We want to build a concrete spraying manipulator truck for tunnel contractors, about 60 a year. They line fresh headings with wet-mix concrete, and nobody may stand under unsupported rock while it's done. The truck has to drive itself in, take concrete from ordinary truck mixers, spray, wash out and leave before the next round. Crews are rough on these machines, so wearing parts must come out on site.

With the nozzle a metre off the rock it should reach a crown 14.5 m above the floor and walls 12 m either side of the truck's middle. It should also run 4 m in a straight line along the tunnel without moving the truck. Allow 100 kg at the nozzle for jet reaction and hanging hose. We need 30 m³/h, and the concrete line has to stand 80 bar. For spraying there is 380 V on site and 75 kW for the motors, up to 80 m away; there is no power on the way in. It must do 20 km/h on the flat, climb a 20 % ramp and clear 300 mm under the axles. Ready to drive, keep it within 9.5 m long, 3.3 m wide, 3.9 m high and 18 t. Mixer chutes end 1.9 m above the floor. Accelerator comes in standard 1,000 litre containers, 1,200 x 1,000 mm on the floor, and the site supplies compressed air.

We're a normal construction machinery works: machining, plate and sheet work, welding, painting and assembly, with foundries, forges, gear cutters, moulders, rubber shops and the usual hydraulic and electrical suppliers close by.

The designer's answer:

**What the tunnel asks for**

With a 1 m jet, the nozzle must get 13.5 m up and 11 m sideways. I estimate 1.8 t beyond the elbow, including hose and the 100 kg at the nozzle, centred 5.0 m out with everything extended. That makes 1.8 x 9.81 x 5.0 = 88 kNm at the elbow. Adding the main arm gives 132 kNm at the shoulder.

**Reaching the crown from a short truck**

1. *The boom slews at the nose and stows backward over the deck.* Stowed ahead, its 7.7 m would start 4.75 m in front of the rear axle, with 3.2 m of hopper and pipe behind that axle: 15.7 m in all. Stowed back, the truck is 8.66 m long.
2. *A 2,215 mm main arm carries a forearm with two 2,500 mm telescopes.* Rigid folding arms could reach as far, but two joints must then work together to follow a straight line. One telescope with a 4 m stroke needs a 5.1 m box, which with this main arm makes the truck 10 m long.
3. *The forearm is three nested S355 boxes:* 240 x 320 x 8, 200 x 280 x 8 and 160 x 240 x 6. At the fold cylinder's foot the outer one sees about 66 kNm / 818 cm³ = 80 MPa. Seams lie in mid-web, away from the flanges that the pads bend. Six 44 mm nylon pads share about 57 kN at the outer mouth, 8 MPa. Mouth pads change from outside.

**What each axis needs, and has**

4. Loads are estimates; cylinder figures are bore area x pressure x lever.
   - Slew: 7 kNm on a 3° slope plus 10 kNm to start in one second, against 25 kNm. The ring is rated for 260 kNm against 132.
   - Shoulder: 132 kNm against 235 with the arm level. The worst place is 60° up with the forearm level: 110 against 133.
   - Elbow: 88 kNm against 95 at 25° up, where the lever is only 220 mm.
   - Telescopes: about 21 kN of pad friction against 40 kN on the rod side, the weaker one.
   - Head roll: 1.9 kNm against 2.6. Tilt: 1.1 against 1.5.
   - Brushing: an eccentric with 10 mm throw, 120 mm behind the pivot, circles the nozzle through a 4.8° cone. About 7 kN x 10 mm = 70 Nm, against 160.

**Moving 30 m³/h through an 80 bar line**

5. *Two 180 x 1,000 cylinders work through a swinging S-tube.* A squeezed-hose pump is simpler, but its hose will not hold 80 bar. A stroke moves 25.4 litres in 2.07 s, and the tube swings in 0.22 s: 40 m³/h full, 34 at 85 % filling.
6. *Drive cylinders have a 100 mm bore.* 80 bar on the piston is 204 kN, which takes 259 bar of oil; they are rated for 315. The relief valve is set at 259 and sealed, because the pump's 320 bar would put 99 bar into a blocked line.
7. *The thrust stays inside the pump.* Four M24 tie bars run from the hopper's wall through the water box. The 50 mm rear wall takes 80 bar on the 166 mm journal, 173 kN.
8. *Wear parts come out.* The wear plate is bolted, the cutting ring is drawn up by a nut, and pistons are changed through the water box under a deck hatch.
9. *A 133 x 6 steel pipe runs along the side,* narrows under the turret, passes the slew axis in a swivel and continues as DN65 hose. Hoop stress is 8 x 121 / 12 = 81 MPa, which leaves wall to wear.

**Standing still, and getting there**

10. *Four outriggers carry the truck while it sprays.* On its wheels the rocking front axle would give the nose no hold sideways. With the boom abeam, 14.5 t x 1.19 m holds against 1.8 t x 5.9 m: a factor of 1.6. A front foot then carries about 72 kN; its cylinder pushes 105 kN at 210 bar.
11. *A 125 kW diesel drives all four wheels hydrostatically,* because there is no mains on the way in. Low gear gives about 67 kN at the tyres; a 20 % ramp needs 40 kN at 18 t.
12. *A 45 kW motor drives the concrete pump and a 30 kW motor the boom and auxiliaries.* A reel carries 100 m of supply cable.

**Keeping people out from under the rock**

13. The operator steers by radio and by eye; no joint has an encoder. The boom sprays only with all four outriggers loaded; without them it can only be drawn in and stowed. The truck drives only with the boom in its rest. Lifting the hopper grate stops pump, S-tube and agitator and dumps the accumulator.

**Hoses across moving joints**

14. Oil and cables pass through the slewing ring in a loop, which suits 270° of slew. Along the telescopes every hose is clamped to each section and hangs in a loop between clamps. Nothing slides, but the loops hang in the open, where rock can catch them. Their swing with the forearm steep, and guards for them, have to be worked out before release.

**Bought units**

Axles, wheels, transfer box, diesel, motors, pumps, valves, cylinders, slewing ring and drive, rotary actuators, reel, swivel, nozzle and electrical units.

**Making, at 60 a year**

- Frame, hopper, turret and boom: laser- or flame-cut plate, folded for the forearm's boxes, and sawn hollow section, welded. No special dies are needed.
- Hood, tanks and covers: folded sheet, the hood on a frame of sawn tube.
- S-tube: sand cast, since it tapers through a double curve; its rings are turned and welded on.
- Pins: turned 42CrMo4. Pivot bushes: phosphor bronze.
- Concrete pipes: sawn or bent tube with welded collars.

**Assembly and service**

1. Weld the frame; fit the outriggers.
2. Build the pump on the bench, slide it in from the rear and bolt it down.
3. Fit transfer box, axles, shafts and wheels.
4. Load the shelves, lay the concrete line, then fit engine, main motor, cabinet, hood, cab and deck units.
5. Fit slew drive, ring and turret, then the main arm.
6. Nest the telescopes, pin the forearm and bolt on the head.
7. Run hoses and cables.

Five hood doors open on the cabinet, engine and hydraulics. Two holes in the turret base reach every inner ring bolt as it slews.

**Check against the brief**

- Crown 14.5 m: met; nozzle at 15.4 m plus the jet.
- Walls 12 m each side: met; nozzle at 12.7 m plus the jet.
- Straight pass 4 m: met only with the forearm level and straight ahead, 5.0 m. Along a high crown or a far wall the operator has to combine joints by eye. How straight that comes out isn't shown; if a trial fails, the joints need encoders and a controller that steers them together.
- 100 kg at the nozzle: missed. On estimated masses every axis carries it, but the elbow has only 8 % in hand at 25° up, and pressure lost in valves and hoses comes off that. A fold cylinder of 160 mm bore instead of 140 would give 95 x (160/140)² = 124 kNm. Room for its thicker tube has to be worked out, between the forearm above and the hood and container below. The model doesn't have it yet, and that holds up its release.
- 30 m³/h: to be tested. The agitator takes 8 of the main pump's 236 l/min. At 85 % filling 30 m³/h needs 198, which leaves 30 l/min for the pump's own leakage; a pump of 140 cm³ instead of 160 would give 206 and leave nothing. 45 kW at 85 % efficiency holds 30 m³/h to about 46 bar; at 80 bar it falls to 17 m³/h.
- 80 bar line: to be proved by pressure test.
- 380 V, 75 kW: met. Supply 80 m away: met, 100 m of cable.
- 20 km/h: met, 24.6. Ramp of 20 %: met on calculated pull, but missed at a sharp foot, as the next point shows.
- 300 mm under the axles: met, 383. The drawn-in front feet clear only 229 mm. When the wheels reach a 20 % ramp, their front edge is about 1.16 m past its foot: 0.2 x 1.16 m = 232 mm, so they touch. Legs that draw in higher are still to be designed.
- Size: met, 8.66 x 2.95 x 3.47 m.
- 18 t: to be weighed. I estimate 16.3 t with the accelerator container empty; a full one adds up to 1.5 t and leaves almost nothing in hand.
- Chute at 1.9 m: met; the hopper's rear lip is at 1.59 m, and at 1.84 at most, with the rear jacks at full lift and the front feet just down.
- Accelerator container: missed. It fits in size, but it bolts down by a steel pallet, so one on a plain pallet has to be pumped over. Straps and lashing eyes for 1.5 t, and their hold on the deck, have to be worked out in place of the bolts. The model doesn't have them yet, and that holds up its release. Site air: met, by a coupling on the receiver.
- Nobody under unsupported rock: met by radio control and reach. Even at a wall 12 m out the nozzle can work √(12.7² - 11²) = 6.3 m ahead of the slew axis, so truck and crew can stay behind a fresh length of up to 5 m.
- Wear parts changed on site: met, but the agitator has to come out before the S-tube and wear plate.
- Washing out before the next round: not shown. Wash water is piped only to the water box; a hose for hopper and line, and the water and minutes they take, must be settled first.

design.py (build123d, millimetres) builds the pieces and their assembly, and ends with product, the parts list, where each made piece names the folder of its shop programs. Its other words: bodies: what moves as one, the first standing still; joins: how the copies of a body hold; joints: a tree, each at 0 in the pose drawn; stops: copies that meet at the end of a range; loops: pins that close a linkage; couples: gears, screws, belts and cables; cables: drawn only; order: each copy with the way it comes from, and how far; show: about six seconds of the product at work; carries: the load of its use; yearly: how many are made in a year; spec: the ratings, loads, sizes and flows of such a product; drives: what moves each axis; tools: tool points with their payload. Part 1 of 10:

FILE: design.py
"""Wet-mix concrete spraying manipulator truck: four-wheel carrier, S-tube pump and a seven-axis spraying boom."""

import math
from collections import namedtuple
from functools import cache
from itertools import accumulate

from build123d import *


# ---------------------------------------------------------------- Sizes: x forward from the rear axle
# Running gear
WHEELBASE, WHEEL_R, TRACK_Y = 4040, 555, 1127
STUD_CIRCLE, STUDS, HUB_PILOT, DISC_Z = 335, 10, 280, (-4, 10)  # ISO 4107 hub face: ten M22 studs
KINGPIN_Y, AXLE_H, PINION_X, TRUNNION_X, TRUNNION_D = 880, 160, 430, 320, 140
TIE_ROD_AT, STEER_FOOT, STEER_EYE = (-200, 840, -135), (200, 210, 0), (200, 800, 0)
STEER, ROCK_STOP_Z, AXLE_RATIO, TRANSFER_RATIO = 25, 687, 17, 1.4
TRANSFER_X, TRANSFER_FLANGE, MOTOR_RISE, SHAFT_BOLTS = WHEELBASE / 2, 215, 245, 130
INPUT_GEAR = 2 * MOTOR_RISE / (1 + TRANSFER_RATIO)
OUTPUT_GEAR = INPUT_GEAR * TRANSFER_RATIO

# Frame
DECK_Z, DECK_T, DECK_Y, SKIN_T = 1380, 10, 1300, 6
UNDER = DECK_Z - DECK_T
REAR_X, HOOD_JOINT_X, FENDER_X, CORNER_X, FRONT_X, NOSE_Y = -1070, 1235, 3105, 5150, 5221, 1150
RAIL_Y, RAIL_W, RAIL_H, BEAM = 440, 200, 400, 200
RAIL_IN, RAIL_OUT, RAIL_Z = RAIL_Y - RAIL_W / 2, RAIL_Y + RAIL_W / 2, UNDER - RAIL_H
EDGE_OUT, EDGE_W, EDGE_END, BRACKET = DECK_Y - SKIN_T, 50, 4720, 100
EDGE_IN = EDGE_OUT - EDGE_W
CROSS_X, POST_X = (-965, 500, 1500, 2940, 3700, 4465), (1082, 2553)
BRACKET_X = (0, 600, *POST_X, 1825, 3200, 4600)
PAD, PAD_T, PAD_HOLES = (320, 200), 25, (250, 120)  # one bolting pad serves axles, transfer box and hopper
BEARER_X, HANGER_Z, SADDLE_X = (-1560, -700), 690, 1000
BEARER_L = BEARER_X[1] - BEARER_X[0]
SHELF_X, SHELF_Y, SHELF_Z, SHELF_RAIL, SHELF_RAIL_END, POST = (1046, 3095), (545, 1280), 640, 70, 2675, 50
ARCH_R, ARCH_TOP, FRONT_PLATE_Z = 595, 630, 945  # the arch's top clears the tyre at full lock and rock
JACK_X, JACK_Z, JACK_ROD, JACK_BOLTS, FOOT_T = CROSS_X[0], 490, 130, 170, 25
JACK_STROKE, JACK_LIFT = 620, 200  # the last of the stroke lifts and levels the truck
JACK_Y, JACKS_UP = EDGE_IN - BEAM / 2, (0, JACK_STROKE - JACK_LIFT)
LEG_TOP, LEG_LEAN, LEG_SPLAY, LEG_BOX, LEG, LEG_BOX_L = (4885, 900, 1530), 10, 12, 175, 150, 1200
LEG_PIN_Z, LEG_Z, LOCK_VALVE_Z, BULKHEAD_T = (-60, -1380), (-260, -1455), -870, 20
LEG_WALL = 10  # leaves 5 of play between the raw tubes
LEG_BEAM, LEG_BEAM_Z, NOSE_RIB_Z = (150, 350), -373, 960
JACK_PORT_Z, VALVE_PORT_Z, PORT_D, PORT_L = 830, 25, 12, 12  # M12 x 1.5 ports for the pressure switches

# Slewing ring and turret; turret sizes are from the slew axis and the underside of its base
SLEW_X, PEDESTAL_Z, TURRET_Z, DRUM_R = 4750, 1510, 1600, 360
MODULE, RING_TEETH, PINION_TEETH, RACE_R, SLEW_RATIO = 10, 88, 17, 355, 30
INNER_BOLTS, OUTER_BOLTS, RING_BOLTS, GEARBOX_BOLTS = 630, 790, 18, 262
DOG_R, DOG_W, DOG_T, PEDESTAL_WAY, PEDESTAL_BEARER_T = 225, 130, 35, 300, 70
LIMIT_CIRCLE, LIMIT_POST_Z, STANDOFF_D = 490, TURRET_Z - 10, 30
PINION_AT = SLEW_X - MODULE * (RING_TEETH + PINION_TEETH) / 2
BASE_R, BASE_NOSE, BASE_T, STANDOFF = 490, (720, 330), 25, 100
TURRET_IN, TURRET_T, SHOULDER, LIFT_FOOT = 235, 25, (145, 1355), (-280, 195)
VALVE_SHELF_Z, VALVE_COVER_Y = 830, 257
BIG_PIN, RAM_PIN, SMALL_PIN, BUSH_D, BUSH_FLANGE, PIN_PLAY, END_WASHER_D = 90, 70, 40, 105, 4.5, 0.08, 76
KEEPER_T, KEEPER_W, KEEPER_BITE, KEEPER_PITCH, PIN_END, SLOT_R = 10, 40, 10, 70, 22, 0.5  # axle holders like DIN 15058

# Boom: main arm from the shoulder, forearm from the elbow, head from the tilt axis
ARM_L, ARM_H, ARM_IN, WEB_T, CHEEK_T, BOSS_D, BOSS_L = 2215, 350, 150, 10, 20, 150, 460
ARM_OUT = ARM_IN + WEB_T + CHEEK_T
LIFT_EYE, FOLD_EYE, FOLD_FOOT = (-470, 30), (137 - ARM_L, -295), (-1430, -285)
HOOP_X, SLEEVE_Z, SLEEVE_Y, CLOTH = (-1650, -660), -243, 228, 2
Section = namedtuple("Section", "width height wall radius root tip")
OUTER, MIDDLE, INNER = Section(240, 320, 8, 18, -165, -3810), Section(200, 280, 8, 12, -330, -3890), Section(160, 240, 6, 12, -520, -3975)
TELESCOPE_STROKE, WEAR_PAD_ROW, WEAR_PAD_D, WEAR_PAD_T, WEAR_PAD_PEG, MOUTH_T = 2500, (40, 110, 180), 44, 11.5, 20, 12
ROOT_PIN_X, STAGE_PIN, BARREL_PIN_X, PIN_BOSS_D, PIN_BOSS_T = -235, (-470, 70), -3260, 104, 18
PIN_BOSS_Y, PIN_BOSS_RECESS = INNER.width / 2 - 1, 9
BARREL_PIN_TIP = LEG - PIN_BOSS_Y
SIDE_PAD_Z, PAD_SCREW, PAD_DOG = 60, 16, (12, 4)  # the side pads at a mouth let the barrel pin's ends pass between them
BOW_X, BOW_Y, BOW_W, BOW_R, BOW_FLAT, BOW_TURN = (-2180, -3110, -3940), 312, 130, 224, 100, 40  # one for each section, on the far side
HOSE_ARM, HOSE_ARM_Z, CARRIER_Z, CARRIER_POST_TOP, MIDDLE_ARM_X = 60, -66, -88, 30, -3850
CARRIER_Y = MIDDLE.width / 2 + 1.5 * HOSE_ARM
CLAMP_Y, TOP_CLAMP_X = (-370, -205), -2600  # the middle section's hoses pass outside the inner one's clamp
HOSE_CLAMP, CLAMP_HOLES, CLAMP_BOLTS = (50, 180, 70), {52: -40, 42: 15, 24: 54}, [(0, -78), (0, 78)]  # oil, air and accelerator
ROOT_T, ROOT_TOP, CARRIER_D, CARRIER_RING, FOLD_LUG_Y, PORTAL_X, PORTAL_L = 25, 185, 130, 160, 50, -350, 170
GUARD_Y, GUARD_Z, GUARD_X, GUARD_BOLTS = OUTER.width / 2 + STANDOFF, (-30, 390), (-3905, -715), [(-3545, 20), (-2260, 20), (-1220, 20)]
TILT_AXIS, ROLL_Z, TIP_T, TIP_BOLTS = (-4830, -300), 345, 20, (112, 184)
HEAD_POST_X, HEAD_POST, ROLL_BOLTS, TILT_BOLTS, HUB_BOLTS = 25, 180, 180, 215, (126, 6, 30)
CHEEK_Y, HEAD_CHEEK_T, CARDAN_Y, MOTOR_PLATE_X = (-130, -275), 15, -210, 205
THROW, CRANK_X, NOZZLE_DROP, CARRIER_X = 10, 120, 255, (-210, -130)
CONE = math.degrees(math.atan2(THROW, CRANK_X))
SLEW_RANGE, SHOULDER_RANGE, ELBOW_RANGE, ROLL_RANGE, TILT_RANGE = [0, 270], [-25, 60], [-65, 25], [-180, 180], [-120, 120]
TONGUE_AT = SLEW_RANGE[1] / 2 + 180
LIMIT_ANGLE = 360 - TONGUE_AT - math.degrees(STANDOFF_D / LIMIT_CIRCLE)  # a switch comes over the post's edge at each end of the range

# Oil cylinders: bore, rod, tube, closed length, stroke, pin, eye, widths of both eyes, barrel length, piston, neck
Ram = namedtuple("Ram", "bore rod tube closed stroke pin eye foot_w eye_w length piston neck")
LIFT_RAM = Ram(160, 90, 186, 983, 620, RAM_PIN, 135, 198, 2 * ARM_IN - 2, 885, 70, 74)
FOLD_RAM = Ram(140, 80, 160, 1215, 472, RAM_PIN, 104, 2 * FOLD_LUG_Y - 2, 2 * ARM_IN - 2, 900, 80, 110)
LEG_RAM = Ram(80, 50, 95, 1190, 430, SMALL_PIN, 76, LEG_BOX - 2 * LEG_WALL - 2, LEG - 2 * LEG_WALL - 2, 760, 70, 44)
SHIFT_RAM = Ram(63, 36, 78, 371.5, 176, 60, 90, 44, 44, 316, 30, 51)  # its stroke ends with the S-tube in line with either port
STEER_RAM = Ram(80, 45, 95, 495, 190, SMALL_PIN, 72, 50, 50, 400, 50, 42)
GAS_SPRING = Ram(18, 10, 22, 285, 200, 8, 16, 10, 10, 262, 8, 20)

# Concrete pump, from the hopper's front wall and the cylinders' level
PUMP_AT, PUMP_RISE = (-1420, 0, 830), 3
BORE, PUMP_STROKE, CYLINDER_D, CYLINDER_L, CYLINDER_Y, SWING_Z = 180, 1000, 203, 1180, 125, 190
SWING_R, SWING = math.hypot(CYLINDER_Y, SWING_Z), math.degrees(math.atan2(CYLINDER_Y, SWING_Z))
HOPPER_L, TROUGH_Y, TUB_Y, WALL_T, TROUGH_T, TUB_T = 750, 300, 480, 25, 8, 6
AGITATOR, PADDLE_Y, AGITATOR_BOLTS, TUB_FLOOR_Z, DRAIN_X = (-398, 344), 400, 180, 115, -150
WEAR_T, SWING_SHAFT, LEVER_X, OUTLET_X, OUTLET_BOLTS, BEARING_BOLTS = 24.8, 110, 120, (-960, -1360), (270, 12), 195
REAR_WALL_T, OUTLET_BORE, JOURNAL_D, OUTLET_SEAT, SWING_SEAT = 50, 136, 166, 245, 146
HOPPER_END = -HOPPER_L - REAR_WALL_T
SQUARE, SQUARE_R, PADDLE_T, SWING_ARM_T, LEVER_T, SHIFT_BEAM_T = 85, 12, 15, 70, 80, 80
SWING_ARM_X, LEVER_PIN, SHIFT_FOOT = -145, (50, 162), (500, SWING_Z + 150)
TIE_RODS, WATER_BOX, BOX_L, SEAT_DEPTH, DRIVE_WALL_T = (500, 170), (590, 280), 255, 12, 60
BOX_X = CYLINDER_L - SEAT_DEPTH
BOX_FRONT = BOX_X + WALL_T + BOX_L + DRIVE_WALL_T
GRATE_AT, GRATE_SLOPE, GRATE_T, GRATE_L = (-380, 0, 840), 8, 10, 840
CARRIER_TUBE, GRATE_TUBES_X, GRATE_BAR_T, GRATE_EYE_D, GRATE_HINGE_X, GRATE_REST_X = (60, 60, 3, 850), (-305, 0, 385), 20, 84, -372, 330
GRATE_BOSS_T, GRATE_BUSH_D, GRATE_BUSH_L = 25, 60, 34
SEAL_HOUSING_T, AGITATOR_SEAL_D, AGITATOR_SEAL_H, SEAL_LAND, SEAL_LIP = 68, 66, 10, 20, 3.5
SHIFT_GUARD_X, SHIFT_GUARD_Z, SHIFT_GUARD_T, SHIFT_GUARD_POST_Y = (WALL_T + 1, 350), 130, 4, 60

# Concrete line: DN125 pipe with 148 collars
PIPE_D, PIPE_WALL, COLLAR_D, COLLAR_W, ELBOW_LEG = 133, 6, 148, 17, 175
LINE_Y, LINE_Z, LINE_FALL, RISER_X, CROSS_Z = -1400, 1382, 0.68, -1690, 1175
LINE_JOINTS, LINE_BRACKETS = (-1355, -105, 895, 3930), (-930, -215, 85, 785, 1070, 3825, 4120, 4700)
TIGHT_BEND, WIDE_BEND, U_BOLT = 250, 350, PIPE_D + 12.1
SMALL_BORE, SMALL_PIPE, SMALL_COLLAR, REDUCER_L, HOSE_BORE, HOSE_D = 80, 97, 114, 800, 65, 88  # DN80 under the turret, DN65 hose on the boom
NIPPLE_D, NIPPLE_L, GREASE_WAY, GREASE_DRILLING = 10, 8, 6, 8.5  # thread of the grease nipples, and the drillings behind them

# On the deck
BASE_PLATE = 10  # of the bought units
HOOD_X, DOOR_JOINT_X, DOOR_Z, ROOF_Z, ROOF_Y, SHEET, HOOD_POST = (1288, 3045), 1969, (1440, 2368), 2510, 1170, 3, 40
LATCH_Z, LOUVRE, LOUVRE_PITCH, HOOD_FOOT = 1515, (64, 26), (84, 201, 65), 1300
DOOR_TUBE, DOOR_RAILS_Z, ENGINE_DOOR_Y, SUMP_DRAIN_Y = (20, 30, 2), (14, 890), -340, -150
SIDE_RAIL_X, SIDE_RAIL_H, TOTE_AT, REEL_AT, STAND_AT = (-790, 1268), 430, (712, -635), (20, 675, 1930), (-432, -925)
REST_X, REST_Y, REST_LEAN, REST_Z = -325, 190, 9.9, 2760
REST_FOOT_X, REST_FOOT_T, REST_SWITCH_Y = REST_X - 35, 12, 60
WATER_TANK_X, WATER_TANK_Y, WATER_TANK_H = (3052, 4128), (-1296, -720), 468
OIL_TANK_X, OIL_TANK_Y, OIL_TANK_H = (1170, 2460), (610, 1220), 540
CAB_Y, CAB_W, SEAT_X, SEAT_Z, SEAT_BOX, CANOPY_X, CANOPY_Z = 1000, 500, 3600, 1930, 305, (3150, 3900), 3260
ENGINE_X, ENGINE_FEET, MAIN_MOTOR_AT, BOOM_MOTOR_AT, SKID_T, MOTOR_FOOT_T = 2520, (520, 800), (1640, -260), (2120, -790), 20, 27
Motor = namedtuple("Motor", "height feet length")  # shaft height, foot holes A x B, half length
MAIN_MOTOR, BOOM_MOTOR = Motor(225, (356, 311), 440), Motor(200, (318, 305), 400)  # IEC 60072 frames 225M and 200L
CABINET_AT, CABINET, BOARD_AT, BOARD = (1640, -900), (580, 340, 880), (110, 500), (150, 90)
BOARD_HOLES = [(x, y) for x in (-70, 0, 70) for y in (-40, 40)]


# ---------------------------------------------------------------- Patterns and features
def grid(across, along, u=0, v=0):
    """The four corners of a hole pattern about (u, v)."""
    return [(u + i * across / 2, v + j * along / 2) for i in (-1, 1) for j in (-1, 1)]


def ring(circle, count, start=0, u=0, v=0):
    """A bolt circle about (u, v)."""
    turns = [math.radians(start + 360 * k / count) for k in range(count)]
    return [(u + circle / 2 * math.cos(t), v + circle / 2 * math.sin(t)) for t in turns]


def moved(spots, u, v):
    return [(a + u, b + v) for a, b in spots]


def span(size):
    return tuple(sorted(size)) if isinstance(size, tuple) else (-size / 2, size / 2)


def facing(way, level, u=0, v=0):
    """A place whose z points along way ("+x" to "-z"), at that level; u and v are the other two coordinates in their order."""
    sign = 1 if way[0] == "+" else -1
    origin, across, normal = {"x": ((level, u, v), (0, sign, 0), (sign, 0, 0)), "y": ((u, level, v), (-sign, 0, 0), (0, sign, 0)), "z": ((u, v, level), (1, 0, 0), (0, 0, sign))}[way[1]]
    return Plane(origin, across, normal).location


def spread(way, level, spots):
    return [facing(way, level, u, v) for u, v in spots]


def side(y, x=0, z=0):
    """For a piece drawn in side view: it grows from y toward the near side."""
    return facing("-y", y, x, z)


def sides(inner, thickness, x=0, z=0):
    return [side(-inner, x, z), side(inner + thickness, x, z)]


def across(x, y=0, z=0):
    """For a piece drawn in end view: it grows from x toward the front."""
    return facing("+x", x, y, z)


def aim(start, end, hinge=(0, 1, 0)):
    """At start, with z toward end and y along hinge."""
    way = (Vector(end) - Vector(start)).normalized()
    return Plane(start, Vector(hinge).cross(way), way).location


def spot(place, x=0, y=0, z=0):
    return (place * Pos(x, y, z)).position


def way(place, x=0, y=0, z=0):
    return spot(place, x, y, z) - place.position


def block(x, y, z, r=0, mode=Mode.ADD):
    """A box between limits (a lone number is a width about zero), with edges rounded by r."""
    (x0, x1), (y0, y1), (z0, z1) = span(x), span(y), span(z)
    box = Solid.make_box(x1 - x0, y1 - y0, z1 - z0, Plane((x0, y0, z0)))
    add(box.fillet(r, box.edges()) if r else box, mode=mode)


def pocket(x, y, z):
    block(x, y, z, mode=Mode.SUBTRACT)


def rod(axis, d, ends, at=(0, 0), mode=Mode.ADD):
    """A round between two levels on an axis, at one spot or a list of them."""
    low, high = span(ends)
    with Locations(*spread("+" + axis, (low + high) / 2, at if isinstance(at, list) else [at])):
        Cylinder(d / 2, high - low, mode=mode)


def bore(axis, d, ends, at=(0, 0)):
    rod(axis, d, ends, at, Mode.SUBTRACT)


def joined(corners):
    """A face from corners, each a list of one point or of the three points of its arc."""
    edges = []
    for here, after in zip(corners, corners[1:] + corners[:1]):
        if len(here) == 3:
            edges.append(Edge.make_three_point_arc(*here))
        if (after[0] - here[-1]).length > 1e-6:
            edges.append(Edge.make_line(here[-1], after[0]))
    face = Face(Wire(edges))
    return face if face.normal_at().Z > 0 else -face


def outline(*points):
    """A face through corners (x, y) or (x, y, radius)."""
    corners = []
    for before, (x, y, *radius), after in zip(points[-1:] + points, points, points[1:] + points[:1]):
        here = Vector(x, y)
        if not radius or not radius[0]:
            corners.append([here])
            continue
        back, on = (Vector(*before[:2]) - here).normalized(), (Vector(*after[:2]) - here).normalized()
        half = math.acos(back.dot(on)) / 2
        leg, crown = radius[0] / math.tan(half), radius[0] / math.sin(half) - radius[0]
        corners.append([here + back * leg, here + (back + on).normalized() * crown, here + on * leg])
    return joined(corners)


def belt(*circles):
    """A face wrapped anticlockwise round circles (x, y, radius); 0 is a sharp corner, less than 0 a hollow."""
    leaving = [math.atan2(b[1] - a[1], b[0] - a[0]) - math.acos((a[2] - b[2]) / math.dist(a[:2], b[:2])) for a, b in zip(circles, circles[1:] + circles[:1])]
    corners = []
    for (x, y, r), start, end in zip(circles, leaving[-1:] + leaving, leaving):
        turn = (end - start) % math.tau if r > 0 else -((start - end) % math.tau)
        corners.append([Vector(x + r * math.cos(start + turn * f), y + r * math.sin(start + turn * f)) for f in ((0, 0.5, 1) if r else (0,))])
    return joined(corners)


def oblong(x, y, r=0):
    (x0, x1), (y0, y1) = span(x), span(y)
    return outline((x0, y0, r), (x1, y0, r), (x1, y1, r), (x0, y1, r))


def disc(d):
    return Face(Wire.make_circle(d / 2))


def symmetric(*half):
    """Corners of the right half, followed by their mirror images."""
    return [*half, *[(-x, *rest) for x, *rest in reversed(half)]]


def folded(points, thickness, radius=0):
    """The section of a sheet: one face runs through points, the metal lies to their left; a third number is that bend's own inside radius."""
    ways = [(Vector(*b[:2]) - Vector(*a[:2])).normalized() for a, b in zip(points, points[1:])]
    face, back = [], []
    for (x, y, *own), before, after in zip(points, ways[:1] + ways, ways + ways[-1:]):
        normal, turn, inside = Vector(-before.Y - after.Y, before.X + after.X).normalized(), before.cross(after).Z, (own or [radius])[0]
        far = Vector(x, y) + normal * thickness / normal.dot(Vector(-before.Y, before.X))
        face.append((x, y, (abs(turn) > 1e-9) * (inside + thickness * (turn > 0))))
        back.append((far.X, far.Y, (abs(turn) > 1e-9) * (inside + thickness * (turn < 0))))
    return outline(*face, *reversed(back))


def plate(shape, thickness, holes=None, windows=()):
    """A flat piece: its outline, less windows and holes {diameter: spots}, raised from z = 0."""
    with BuildPart() as piece:
        with BuildSketch():
            add(shape)
            if windows:
                add(windows, mode=Mode.SUBTRACT)
            for d, spots in (holes or {}).items():
                with Locations(*spots):
                    Circle(d / 2, mode=Mode.SUBTRACT)
        extrude(amount=thickness)
    return piece.part


def hollow_section(width, height, wall, length, start=None, end=None):
    """Rectangular tube along z; start and end are the normals of mitred cuts through the axis."""
    with BuildPart() as tube:
        with BuildSketch(Plane.XY.offset(-width)):
            RectangleRounded(width, height, 2 * wall)
            RectangleRounded(width - 2 * wall, height - 2 * wall, wall, mode=Mode.SUBTRACT)
        extrude(amount=length + 2 * width)
        split(bisect_by=Plane((0, 0, 0), z_dir=start or (0, 0, 1)), keep=Keep.TOP)
        split(bisect_by=Plane((0, 0, length), z_dir=end or (0, 0, 1)), keep=Keep.BOTTOM)
    return tube.part


def slope(degrees):
    """The normal of a mitre that rises toward +x."""
    return (-math.sin(math.radians(degrees)), 0, math.cos(math.radians(degrees)))


def frame_bar(tube, length):
    """A side of a mitred frame; its length is taken on the centre line."""
    return hollow_section(*tube, length, slope(45), slope(-45))


def frame_places(x, y, z):
    """The sides of a frame between limits, anticlockwise from the one at the least y."""
    (x0, x1), (y0, y1) = span(x), span(y)
    corners = [Vector(x0, y0, z), Vector(x1, y0, z), Vector(x1, y1, z), Vector(x0, y1, z)]
    return [Plane(a, Vector(0, 0, 1).cross(b - a), b - a).location for a, b in zip(corners, corners[1:] + corners[:1])]


def turned(*profile):
    """A round piece about z from its half section (diameter, z)."""
    with BuildPart() as piece:
        with BuildSketch(Plane.XZ):
            add(outline(*[(d / 2, *rest) for d, *rest in profile]))
        revolve(axis=Axis.Z)
    return piece.part


def sleeve(outside, inside, length, lead=1):
    """A plain bush with a lead-in at every edge."""
    c = 2 * lead
    return turned((inside, lead), (inside + c, 0), (outside - c, 0), (outside, lead), (outside, length - lead), (outside - c, length), (inside + c, length), (inside, length - lead))


def bent(points, radius, d, wall=0):
    """Tube or rod through corner points, with bends of one radius."""
    with BuildPart() as piece:
        with BuildLine():
            FilletPolyline(*points, radius=radius)
        with BuildSketch(Plane(points[0], z_dir=Vector(points[1]) - Vector(points[0]))):
            Circle(d / 2)
            if wall:
                Circle(d / 2 - wall, mode=Mode.SUBTRACT)
        sweep()
    return piece.part


def gear(teeth, phase=0):
    """The outline of an involute spur gear of the slewing ring's module, with backlash."""
    pitch, pressure = MODULE * teeth / 2, math.radians(20)
    base, involute = pitch * math.cos(pressure), lambda a: math.tan(a) - a
    flank = [(r, (math.pi * MODULE / 4 - 0.25) / pitch + involute(pressure) - involute(math.acos(min(base / r, 1)))) for r in (pitch + MODULE * f for f in (-1.25, -0.45, 0, 0.5, 1))]
    tooth = [(r, -a) for r, a in flank] + flank[::-1]
    return outline(*[(r * math.cos(a + math.tau * (k + phase) / teeth), r * math.sin(a + math.tau * (k + phase) / teeth)) for k in range(teeth) for r, a in tooth])


# ---------------------------------------------------------------- Places of the sub-assemblies, as stowed
AHEAD, BACK, FAR, NEAR, UP, DOWN = (1, 0, 0), (-1, 0, 0), (0, 1, 0), (0, -1, 0), (0, 0, 1), (0, 0, -1)
REAR_AXLE, FRONT_AXLE = Pos(0, 0, WHEEL_R), Pos(WHEELBASE, 0, WHEEL_R)
WHEELS = [facing(out, y, x, WHEEL_R) for x in (0, WHEELBASE) for out, y in (("-y", -TRACK_Y), ("+y", TRACK_Y))]
TRANSFER = Pos(TRANSFER_X, 0, WHEEL_R)
BULKHEAD = Pos(LEG_TOP[0], 0, LEG_TOP[2]) * Rot(0, -LEG_LEAN, 0)
NEAR_LEG, FAR_LEG = LEGS = [BULKHEAD * Pos(0, s * LEG_TOP[1], 0) * Rot(s * LEG_SPLAY, 0, 0) for s in (-1, 1)]
TURRET = Pos(SLEW_X, 0, TURRET_Z)
ARM = TURRET * Pos(SHOULDER[0], 0, SHOULDER[1])
FOREARM = ARM * Pos(-ARM_L, 0, 0)
HEAD = FOREARM * Pos(TILT_AXIS[0], 0, TILT_AXIS[1])
CARDAN = HEAD * Pos(0, CARDAN_Y, 0)
ROCKER = CARDAN * Rot(0, -CONE, 0)
PUMP = Pos(PUMP_AT) * Rot(0, -PUMP_RISE, 0)
S_TUBE = PUMP * Pos(0, 0, SWING_Z) * Rot(-SWING, 0, 0)
GRATE = PUMP * Pos(GRATE_AT) * Rot(0, -GRATE_SLOPE, 0)
LINE = Pos(0, LINE_Y, LINE_Z) * Rot(0, LINE_FALL, 0)
CABINET_BACK = side(CABINET_AT[1] - SHEET, CABINET_AT[0], DECK_Z + SHEET)
CABINET_FRONT = CABINET_BACK * Pos(0, 0, CABINET[1] - SHEET)

# Both pins of each cylinder
LIFT_PINS = spot(TURRET, LIFT_FOOT[0], 0, LIFT_FOOT[1]), spot(ARM, LIFT_EYE[0], 0, LIFT_EYE[1])
FOLD_PINS = spot(FOREARM, FOLD_FOOT[0], 0, FOLD_FOOT[1]), spot(ARM, FOLD_EYE[0], 0, FOLD_EYE[1])
STEER_PINS = spot(FRONT_AXLE, *STEER_FOOT), spot(FRONT_AXLE, *STEER_EYE)
SHIFT_X = LEVER_X + LEVER_T + 1 + SHIFT_RAM.eye_w / 2
SHIFT_PINS = [(spot(PUMP, SHIFT_X, s * SHIFT_FOOT[0], SHIFT_FOOT[1]), spot(S_TUBE, SHIFT_X, s * LEVER_PIN[0], LEVER_PIN[1])) for s in (-1, 1)]
LEG_PINS = [(spot(leg, z=LEG_PIN_Z[0]), spot(leg, z=LEG_PIN_Z[1])) for leg in LEGS]


def drawn_out(ram, pins):
    return (pins[1] - pins[0]).length - ram.closed


def rod_place(ram, pins, hinge=(0, 1, 0)):
    return aim(*pins, hinge) * Pos(0, 0, drawn_out(ram, pins))


def bulkhead_x(offset, z):
    """Where the leaning plane, offset from the front legs' axes, lies at height z."""
    lean = math.radians(LEG_LEAN)
    return LEG_TOP[0] + offset / math.cos(lean) + (LEG_TOP[2] - z) * math.tan(lean)


# Bolt patterns in the decks and shelves
SIDE_RAIL_BOLTS, RAIL_BOLT_IN, RAIL_STOP_AT = [-680, -100, 480, 1060], 34, (1163, 270)
SIDE_RAIL_FEET = [(x, s * (DECK_Y - RAIL_BOLT_IN)) for s in (-1, 1) for x in SIDE_RAIL_BOLTS]
TOTE_FEET, REEL_FEET, REST_FEET = grid(1030, 900, *TOTE_AT), grid(620, 220, *REEL_AT[:2]), grid(140, 560, REST_FOOT_X)
STAND_FEET, LEG_VALVE_FEET, GREASE_FEET = grid(376, 260, *STAND_AT), grid(150, 200, *STAND_AT), grid(70, 170, -1000, -650)
FUEL_FEET, JUNCTION_FEET = grid(470, 1000, 905, 680), grid(260, 340, 860, -1020)
HOOD_FEET = [(x, y) for x in (HOOD_X[0] - 22, HOOD_X[1] + 22) for y in (-600, -200, 200, 600)]
RADIATOR_FEET, COOLER_FEET = grid(900, 100, ENGINE_X, -1160), grid(760, 80, ENGINE_X, 1170)
CABINET_FEET, MANIFOLD_FEET, FILTER_FEET = grid(CABINET[0] + 36, 240, CABINET_AT[0], CABINET_AT[1] - 170), grid(330, 160, 1600, 1050), grid(130, 130, 1950, 900)
ACCUMULATOR_FEET, BRAKE_VALVE_FEET, AUXILIARY_FEET = grid(240, 220, 2300, -1090), grid(120, 70, 2800, 880), grid(300, 130, 1430, -690)
WATER_TANK_FEET = [(x, WATER_TANK_Y[1] + 25) for x in (3300, 3650, 4000)] + [(WATER_TANK_X[1] + 25, y) for y in (-1200, -800)]
CAB_FEET = [(x, CAB_Y + y) for x in (3290, 3950, 4330) for y in (-CAB_W / 2 - 22, CAB_W / 2 + 22)]
CAB_WAY, WATER_OUTLET, POST_HOLES, FRAME_EARTH = (4250, CAB_Y), (3350, -900), [(0, 70), (0, 190)], (1600, -800)
# Ways for hoses and cables, each lined with rubber
WAY_D, LAMP_WAY_D, WIDE_WAY, LONG_WAY = 130, 30, (310, 210, 45), (240, 510, 45)
REAR_WAYS, LAMP_WAYS, HOOD_WAY = [(STAND_AT[0], -735), (110, -800), (300, 1120), (-620, 660)], [(4915, s * 1115) for s in (-1, 1)], (240, 110)
WIDE_WAYS, LONG_WAY_AT, RETURN_WAY = [(2050, 700), (2040, -720), (1550, -1090)], (2065, 0), (2300, 1000)
HATCH_X, HATCH_Y = (-255, 75), 290  # over the water box
HATCH_BOLTS = grid(260, 2 * HATCH_Y + 40, sum(HATCH_X) / 2)
HEAD_LAMP_FEET = [[(x, s * 1115) for x in (4965, 5125)] for s in (-1, 1)]
DOSING_FEET, AIR_BLOCK_FEET, WATER_PUMP_FEET = grid(440, 110, 1430, -1080), grid(110, 160, 1855, -1130), grid(380, 170, 2250, -1120)
METER_FEET = ring(140, 2, 0, 1430, -1205)
STRAINER_FEET, RECEIVER_FEET, BATTERY_FEET = grid(200, 150, 2860, -1130), grid(300, 320, 2850, -790), grid(300, 560, 2850, 910)
OIL_TANK_FEET = [(x, y) for x in (OIL_TANK_X[0] - 22, OIL_TANK_X[1] + 22) for y in (700, 1100)]


def middle(spots):
    return tuple(sum(values) / len(spots) for values in zip(*spots))


def about(spots):
    """A bolt pattern about its own middle."""
    u, v = middle(spots)
    return moved(spots, -u, -v)


def standing(spots, z=DECK_Z):
    return Pos(*middle(spots), z)


def foot_plate(spots, hanging=False):
    """The base of a bought unit, with holes for M10."""
    xs, ys = zip(*about(spots))
    block(2 * max(xs) + 30, 2 * max(ys) + 30, (0, -BASE_PLATE if hanging else BASE_PLATE))
    bore("z", 11, 22, about(spots))


# ---------------------------------------------------------------- Frame: one weldment, arc welded
def make_rail():
    length = bulkhead_x(-LEG_BOX / 2 - BULKHEAD_T, UNDER - RAIL_H / 2) - REAR_X
    return hollow_section(RAIL_W, RAIL_H, 10, length, end=(0, math.sin(math.radians(LEG_LEAN)), math.cos(math.radians(LEG_LEAN))))


def make_cross_member():
    return hollow_section(BEAM, BEAM, 8, 2 * RAIL_IN)


def make_outrigger_beam():
    with BuildPart() as beam:
        add(hollow_section(BEAM, BEAM, 10, JACK_Y - BEAM / 2 - RAIL_OUT))
        bore("y", 14, (0, BEAM), [(x - JACK_X, -y - RAIL_OUT) for x, y in GREASE_FEET])  # room for the grease pump's bolts
    return beam.part


def make_outrigger_box():
    with BuildPart() as box:
        add(hollow_section(BEAM, BEAM, 10, UNDER - JACK_Z - PAD_T))
        bore("x", 40, (0, BEAM), [(0, 560), (0, JACK_PORT_Z - PAD_T)])  # ways for the jack's hoses and its pressure switch
    return box.part


def make_outrigger_flange():
    return plate(oblong(230, 230, 15), PAD_T, {172: [(0, 0)], 16: grid(JACK_BOLTS, JACK_BOLTS)})


def make_outrigger_gusset():
    reach = JACK_Y - BEAM / 2 - RAIL_OUT
    return plate(outline((0, 0), (0, -390), (reach - 150, -650, 200), (reach, -650), (reach, 0)), 10)


def make_bearer():
    # Two carry the hopper, and two the front axle's trunnions
    return hollow_section(BEAM, BEAM, 10, BEARER_L)


def make_bearer_cap():
    return plate(oblong(BEAM - 10, BEAM - 10, 15), SKIN_T)


def make_rail_cap():
    return plate(oblong(RAIL_W - 10, RAIL_H - 10, 15), SKIN_T)


def make_bolting_pad():
    return plate(oblong(*PAD, 12), PAD_T, {20: grid(*PAD_HOLES)})


def make_axle_hanger():
    return hollow_section(180, 180, 10, RAIL_Z - HANGER_Z)


def make_axle_stop():
    return hollow_section(BRACKET, BRACKET, 10, RAIL_Z - ROCK_STOP_Z)


def make_pump_saddle():
    # Cradles both drive cylinders; z = 0 is their axis
    near, far, r = CYLINDER_Y - 61, CYLINDER_Y + 61, 60.9
    return plate(outline(*symmetric((RAIL_IN - 80, -110), (RAIL_IN, 20), (RAIL_IN, 170), (far, 170), (far, -61, r), (near, -61, r), (near, 20))), 10)


def make_deck_bracket():
    return hollow_section(BRACKET, BRACKET, 6, EDGE_IN - RAIL_OUT)


def make_edge_beam():
    with BuildPart() as beam:
        add(hollow_section(EDGE_W, BRACKET, 5, EDGE_END - REAR_X))
        bore("y", 18, (0, BRACKET), [(0, x - REAR_X) for x in SIDE_RAIL_BOLTS + [x for x, _ in CAB_FEET[::2]]])  # room for the bolts of side rails and cab
    return beam.part


def make_edge_beam_cap():
    return plate(oblong(EDGE_W - 2, BRACKET - 2, 9), SKIN_T)


def make_fascia():
    return plate(oblong((0, FENDER_X - REAR_X), (-95, 0)), SKIN_T)


def make_bulkhead():
    # Carries both front legs; the concrete line passes its notch
    return plate(outline(*symmetric((150, -835, 100), (1030, -960, 20), (1160, -960, 20), (990, -148), (300, -148), (300, -500, 40))), BULKHEAD_T)


def make_nose_rib():
    back = [bulkhead_x(-LEG_BOX / 2, z) - FRONT_X + SKIN_T for z in (UNDER, NOSE_RIB_Z)]
    return plate(outline((0, 0), (back[0], 0), (back[1], NOSE_RIB_Z - UNDER), (0, NOSE_RIB_Z - UNDER)), BULKHEAD_T, {176: [(SLEW_X + 2 * ELBOW_LEG - FRONT_X + SKIN_T, 1212 - UNDER)]})


def make_leg_beam():
    splay = math.radians(LEG_SPLAY)
    length = LEG_TOP[1] - LEG_BEAM_Z * math.tan(splay) - LEG_BOX / 2 / math.cos(splay) - RAIL_IN - BULKHEAD_T
    return hollow_section(*LEG_BEAM, 10, length, end=(0, math.sin(splay), math.cos(splay)))


def make_front_plate():
    with BuildPart() as front:
        extrude(folded([(CORNER_X - FRONT_X, -EDGE_OUT + 1), (0, -NOSE_Y), (0, NOSE_Y), (CORNER_X - FRONT_X, EDGE_OUT - 1)], SKIN_T, 9), UNDER - FRONT_PLATE_Z)
        pocket(40, 600, (60, 500))  # way in for the pipe elbows
        with Locations(Pos(0, -NOSE_Y) * Rot(0, 0, math.degrees(math.atan2(CORNER_X - FRONT_X, EDGE_OUT - 1 - NOSE_Y)))):
            pocket(40, (-70, -200), (UNDER - 150 - FRONT_PLATE_Z, 500))  # notch for the concrete line
    return front.part


FENDER = [(FENDER_X - WHEELBASE, UNDER - WHEEL_R), (FENDER_X - WHEELBASE, -55), (-ARCH_R, -55), (-ARCH_R, ARCH_TOP, ARCH_R), (385, ARCH_TOP, 560), (632, 40, 85), (905, FRONT_PLATE_Z - WHEEL_R), (CORNER_X - WHEELBASE, FRONT_PLATE_Z - WHEEL_R), (CORNER_X - WHEELBASE, UNDER - WHEEL_R)]


def make_fender():
    top = UNDER - WHEEL_R
    return plate(outline(*FENDER[:-1], (FENDER[-1][0], top - 150), (760, top - 150, 50), (760, top)), SKIN_T)  # notched for the concrete line, which may be laid on either side


def make_mudguard():
    with BuildPart() as guard:
        extrude(folded([(-718, -490), (-540, 0), (540, 0), (718, -490)][::-1], SHEET, 597), 320)
    return guard.part


def make_rear_deck():
    bolts = SIDE_RAIL_FEET + TOTE_FEET + REEL_FEET + REST_FEET + STAND_FEET + LEG_VALVE_FEET + GREASE_FEET + FUEL_FEET + JUNCTION_FEET + HATCH_BOLTS
    return plate(oblong((REAR_X, HOOD_JOINT_X + 15), 2 * DECK_Y), DECK_T, {10: bolts, WAY_D: REAR_WAYS}, [oblong(HATCH_X, 2 * HATCH_Y, 30)])


def make_deck_hatch():
    return plate(oblong((HATCH_X[0] - 3, HATCH_X[1] + 15), 2 * HATCH_Y + 80, 15), SKIN_T, {11: HATCH_BOLTS})


def make_engine_deck():
    bolts = HOOD_FEET + RADIATOR_FEET + COOLER_FEET + CABINET_FEET + MANIFOLD_FEET + FILTER_FEET + ACCUMULATOR_FEET + BRAKE_VALVE_FEET + AUXILIARY_FEET + [FRAME_EARTH]
    ways = [Pos(at) * oblong(*WIDE_WAY) for at in WIDE_WAYS] + [Pos(LONG_WAY_AT) * oblong(*LONG_WAY)]
    return plate(oblong((HOOD_JOINT_X + 15, FENDER_X), 2 * DECK_Y), DECK_T, {10: bolts, WAY_D: [RETURN_WAY, (ENGINE_X, SUMP_DRAIN_Y)]}, ways)


def make_front_deck():
    edge = outline((FENDER_X, -DECK_Y), (4850, -DECK_Y), (4960, -1175), (FRONT_X - 12, -1175), (FRONT_X, -NOSE_Y), (FRONT_X, NOSE_Y), (CORNER_X, DECK_Y), (FENDER_X, DECK_Y))
    legs = [oblong((4810, 5045), (s * 832, s * 1035), 10) for s in (-1, 1)]
    return plate(edge, DECK_T, {10: WATER_TANK_FEET + CAB_FEET + HEAD_LAMP_FEET[0] + HEAD_LAMP_FEET[1], 2 * PEDESTAL_WAY: [(SLEW_X, 0)], 224: [(PINION_AT, 0)], WAY_D: [CAB_WAY, WATER_OUTLET], LAMP_WAY_D: LAMP_WAYS}, legs)


def lining(hole):
    """A push-in rubber lining; hole(grow) is the outline of its way, grown on each side."""
    with BuildPart() as rubber:
        extrude(hole(8), 3)
        extrude(hole(0.2), -DECK_T - 2)
        extrude(hole(-5), 20, both=True, mode=Mode.SUBTRACT)
    return rubber.part


def edge_trim(length, width, radius):
    return lining(lambda grow: oblong(length + 2 * grow, width + 2 * grow, radius + grow))


def make_grommet():
    return lining(lambda grow: disc(WAY_D + 2 * grow))


def make_lamp_grommet():
    return lining(lambda grow: disc(LAMP_WAY_D + 2 * grow))


def make_wide_edge_trim():
    return edge_trim(*WIDE_WAY)


def make_long_edge_trim():
    return edge_trim(*LONG_WAY)


def make_pedestal_drum():
    with BuildPart() as drum:
        with BuildSketch(Plane.XZ):
            add(oblong((DRUM_R - 12, DRUM_R), (0, PEDESTAL_Z - PAD_T - DECK_Z)))
        revolve(axis=Axis.Z, revolution_arc=359.8)  # rolled, with one welded seam
    return drum.part


def make_pedestal_top():
    half = (360 - SLEW_RANGE[1]) / 2 - math.degrees(math.atan2(DOG_W / 2, DOG_R)) - 3
    tongue = outline((0, 0), *[ring(800, 1, TONGUE_AT + s * half)[0] for s in (-1, 1)]) - disc(2 * DOG_R - 40)
    return plate(disc(2 * DRUM_R + 24), PAD_T, {20: ring(INNER_BOLTS, RING_BOLTS), STANDOFF_D + 0.2: ring(LIMIT_CIRCLE, 1, TONGUE_AT)}, [disc(550) - tongue])


def make_pedestal_bearer():
    # Under the deck, from one nose rib to the other: carries the front of the drum
    return plate(oblong((100, FRONT_X - SKIN_T - SLEW_X), 2 * RAIL_IN) - disc(2 * PEDESTAL_WAY), PEDESTAL_BEARER_T)


def make_gearbox_plate():
    # Under the deck, between the rails: takes the pinion's overhung load
    return plate(oblong((-260, CROSS_X[-1] - BEAM / 2 - PINION_AT), 2 * RAIL_IN), PAD_T, {224: [(0, 0)]})


def make_gearbox_seat():
    with BuildPart() as seat:
        add(sleeve(294, 220, PAD_T))
        bore("z", 16, (0, PAD_T), ring(GEARBOX_BOLTS, 6, 30))
    return seat.part


def make_shelf_post():
    with BuildPart() as post:
        block(POST, POST, (0, UNDER - BRACKET - SHELF_Z))
        bore("x", 10, POST, POST_HOLES)
    return post.part


def make_shelf():
    # Turned over, it serves the far side
    far = [(x, -y) for x, y in OIL_TANK_FEET + BATTERY_FEET if (x, -y) not in RECEIVER_FEET]
    return plate(oblong(SHELF_X, (-SHELF_Y[0], -SHELF_Y[1]), 10), DECK_T, {10: DOSING_FEET + METER_FEET + AIR_BLOCK_FEET + WATER_PUMP_FEET + STRAINER_FEET + RECEIVER_FEET + far})


def make_shelf_rail():
    return hollow_section(SHELF_RAIL, SHELF_RAIL, 5, SHELF_RAIL_END - SHELF_X[0])


def make_shelf_rail_cap():
    return plate(oblong(SHELF_RAIL - 2, SHELF_RAIL - 2, 9), SKIN_T)


def make_step():
    with BuildPart() as step:
        extrude(folded([(-120, 0), (-120, -118), (120, -118), (120, 0)], SKIN_T, 9), 160)
    return step.part


SKID_ROWS = {MAIN_MOTOR: -15, BOOM_MOTOR: 15}  # a pair of threads for each frame size


def make_motor_skid():
    return plate(oblong(90, 450, 10), SKID_T, {16: [(x, s * motor.feet[1] / 2) for motor, x in SKID_ROWS.items() for s in (-1, 1)]})


def make_pipe_bracket():
    with BuildPart() as bracket:
        extrude(folded([(45, -55), (45, 0), (-45, 0), (-45, -55)], 5, 6), -DECK_Y - LINE_Y + 95)
        bore("y", 13.5, 20, [(0, -DECK_Y - LINE_Y + s * U_BOLT / 2) for s in (-1, 1)])
    return bracket.part


# ---------------------------------------------------------------- Outriggers
JACK_PORT_X, VALVE_PORT_X = 83, 20


def switch_port(x, z):
    """A spot face and a thread in the +x side of a bought unit."""
    bore("x", 30, (x, x + 10), (0, z))
    bore("x", PORT_D, (x - PORT_L, x), (0, z))


def make_pressure_switch():
    # Closes while its outrigger bears load
    with BuildPart() as switch:
        rod("z", PORT_D, (2 - PORT_L, 0))
        hexagon(24, (0, 24))
        rod("z", 22, (24, 60))
    return switch.part


def make_rear_jack_barrel():
    with BuildPart() as barrel:
        block(215, 215, (-25, 0))
        rod("z", 170, (0, 230 + JACK_STROKE))
        bore("z", JACK_ROD + 0.1, (-25, 110))
        bore("z", 140, (110, 190 + JACK_STROKE))
        bore("z", 17.5, (-25, 0), grid(JACK_BOLTS, JACK_BOLTS))
        switch_port(JACK_PORT_X, JACK_PORT_Z)
    return barrel.part


def make_rear_jack_ram():
    piston = JACK_Z + 110 + JACK_LIFT - FOOT_T
    with BuildPart() as ram:
        add(turned((0, 0), (JACK_ROD, 0), (JACK_ROD, piston), (139.9, piston), (139.9, piston + 80), (0, piston + 80)))
        bore("z", 20, (0, 40))
    return ram.part


def make_rear_foot():
    return turned((60, 0), (286, 0), (290, 2), (290, 16), (170, FOOT_T + 10), (JACK_ROD + 0.5, FOOT_T + 10), (JACK_ROD + 0.5, FOOT_T), (24, FOOT_T), (24, 16), (60, 16))


def make_leg_box():
    with BuildPart() as box:
        add(hollow_section(LEG_BOX, LEG_BOX, LEG_WALL, LEG_BOX_L))
        bore("x", SMALL_PIN, 2 * LEG_BOX, (0, LEG_BOX_L + LEG_PIN_Z[0]))
        bore("x", 20, (0, LEG_BOX), (0, LEG_BOX_L + LOCK_VALVE_Z))
    return box.part


def make_lock_valve():
    with BuildPart() as valve:
        add(turned((0, -LEG_WALL), (20, -LEG_WALL), (20, 0), (46, 0), (46, 50), (66, 50), (66, 75), (46, 75), (46, 115), (58, 115), (58, 165, 6), (0, 165)))
        switch_port(VALVE_PORT_X, VALVE_PORT_Z)
    return valve.part


def make_leg_box_cap():
    return plate(oblong(LEG_BOX - 12, LEG_BOX - 12, 18), SKIN_T, {50: [(0, 0)]})  # the lock valve's pipe passes its hole


def front_leg(place):
    """The sliding leg, sawn level where it meets its foot."""
    with BuildPart() as leg:
        add(hollow_section(LEG, LEG, LEG_WALL, LEG_Z[0] - LEG_Z[1], start=way(Location(place.position) * place.inverse() * Location(place.position), z=1)))
        bore("x", SMALL_PIN, 2 * LEG, (0, LEG_PIN_Z[1] - LEG_Z[1]))
    return leg.part


def make_near_leg():
    return front_leg(NEAR_LEG)


def make_far_leg():
    return front_leg(FAR_LEG)


def make_front_foot():
    return plate(oblong(290, 250, 25), FOOT_T, {25: [(0, 0)]})  # drain hole


def ram_barrel(ram, valve=None):
    """The barrel of a bought cylinder, along z from its foot pin; valve: the place of its holding valve."""
    neck = ram.neck
    with BuildPart() as barrel:
        rod("z", ram.tube, (neck, ram.length))
        chamfer(barrel.edges(), 4)
        rod("y", ram.eye, ram.foot_w)
        block(0.7 * ram.eye, min(ram.foot_w - 4, 0.55 * ram.tube), (0, neck))
        if valve:
            block(*valve, r=4)
        bore("z", ram.bore, (neck + 22, neck + 22 + ram.piston + ram.stroke))
        bore("z", ram.rod + 0.1, (neck + 22, ram.length))
        bore("y", ram.pin + 0.1, ram.foot_w)
    return barrel.part


def ram_rod(ram):
    """Its piston and rod, closed."""
    start = ram.neck + 22
    with BuildPart() as piston:
        rod("z", ram.bore - 0.1, (start, start + ram.piston))
        rod("z", ram.rod, (start, ram.closed - ram.eye / 4))
        rod("y", ram.eye, ram.eye_w, (0, ram.closed))
        bore("y", ram.pin + 0.1, ram.eye_w + ram.rod, (0, ram.closed))
    return piston.part


def make_leg_cylinder_barrel():
    return ram_barrel(LEG_RAM)


def make_leg_cylinder_rod():
    return ram_rod(LEG_RAM)


def headed_pin(grip):
    """A pin with a head below z = 0; an end washer is screwed to its tip."""
    d = SMALL_PIN - PIN_PLAY
    with BuildPart() as pin:
        add(turned((0, -8), (48, -8), (50, -7), (50, 0), (d, 0), (d, grip - 1.5), (d - 3, grip), (0, grip)))
        bore("z", 12, (grip - 30, grip))
    return pin.part


def make_leg_box_pin():
    return headed_pin(LEG_BOX)


def make_leg_pin():
    return headed_pin(LEG)


def make_end_washer():
    return plate(disc(END_WASHER_D), 8, {13.5: [(0, 0)]})


# ---------------------------------------------------------------- Axles, wheels and drive line: bought units
DIFFERENTIAL, DRIVE_JOINT = 34, 25

FLANGE_HOLES, WHEEL_STUDS = ring(SHAFT_BOLTS, 4, 45), ring(STUD_CIRCLE, STUDS, 18)


def axle_beam(housing_y):
    block(150, 2 * housing_y, AXLE_H, r=18)
    Sphere(172)


def ball_room(radius, z=0):
    with Locations((0, 0, z)):
        Sphere(radius + 0.2, mode=Mode.SUBTRACT)


def pinion_nose(sign):
    rod("x", TRUNNION_D - 0.1, (0, sign * (PINION_X - 45)))
    rod("x", 190, (0, sign * (TRUNNION_X - 60.2)))


def make_rear_axle_housing():
    with BuildPart() as axle:
        axle_beam(850)
        pinion_nose(1)
        rod("y", 230, (-800, -TRACK_Y + 150.2))
        rod("y", 230, (800, TRACK_Y - 150.2))
        rod("y", 119.9, 2 * TRACK_Y - 100)
        for s in (-1, 1):
            block(PAD[0], (s * (RAIL_Y - 100), s * (RAIL_Y + 100)), (AXLE_H / 2 - 10, HANGER_Z - PAD_T - WHEEL_R))
            for x in (-1, 1):
                pocket((x * 76, x * 170), (s * 300, s * 600), (0, HANGER_Z - 2 * PAD_T - WHEEL_R))
            bore("z", 22, (50, 200), grid(*PAD_HOLES, 0, s * RAIL_Y))
            rod("x", 150, (-330, -60), (s * 690, -40))  # brake actuator
        bore("y", 50.2, 2 * TRACK_Y)
        bore("x", 70.1, (0, PINION_X))
        pocket(*[2 * DIFFERENTIAL + 4] * 3)
    return axle.part


def shaft_flange(level, holes):
    """A drive flange of 160 with its face at that level; the shaft lies below it."""
    rod("z", 160, (level - 18, level))
    bore("z", holes, (level - 18, level), FLANGE_HOLES)


def axle_pinion():
    with BuildPart() as pinion:
        rod("z", 70, (32 - PINION_X, 0))
        rod("z", 24, (-PINION_X, 0))
        with Locations((0, 0, -PINION_X)):
            Sphere(DIFFERENTIAL)
        shaft_flange(0, 12)
    return pinion.part


def make_rear_axle_pinion():
    return axle_pinion()


def wheel_hub(shaft, d, ball):
    with BuildPart() as hub:
        add(turned((120, -150), (380, -150), (380, -30), (410, -30), (410, DISC_Z[0]), (HUB_PILOT, DISC_Z[0]), (HUB_PILOT, 60), (250, 66), (220, 66), (210, 100, 12), (0, 100), (0, -49), (120, -49)))
        rod("z", 22, (DISC_Z[0], 42), WHEEL_STUDS)
        rod("z", d, (ball / 2 - shaft, -49))
        ball_room(ball, -shaft)
    return hub.part


def make_rear_hub():
    return wheel_hub(TRACK_Y, 50, DIFFERENTIAL)
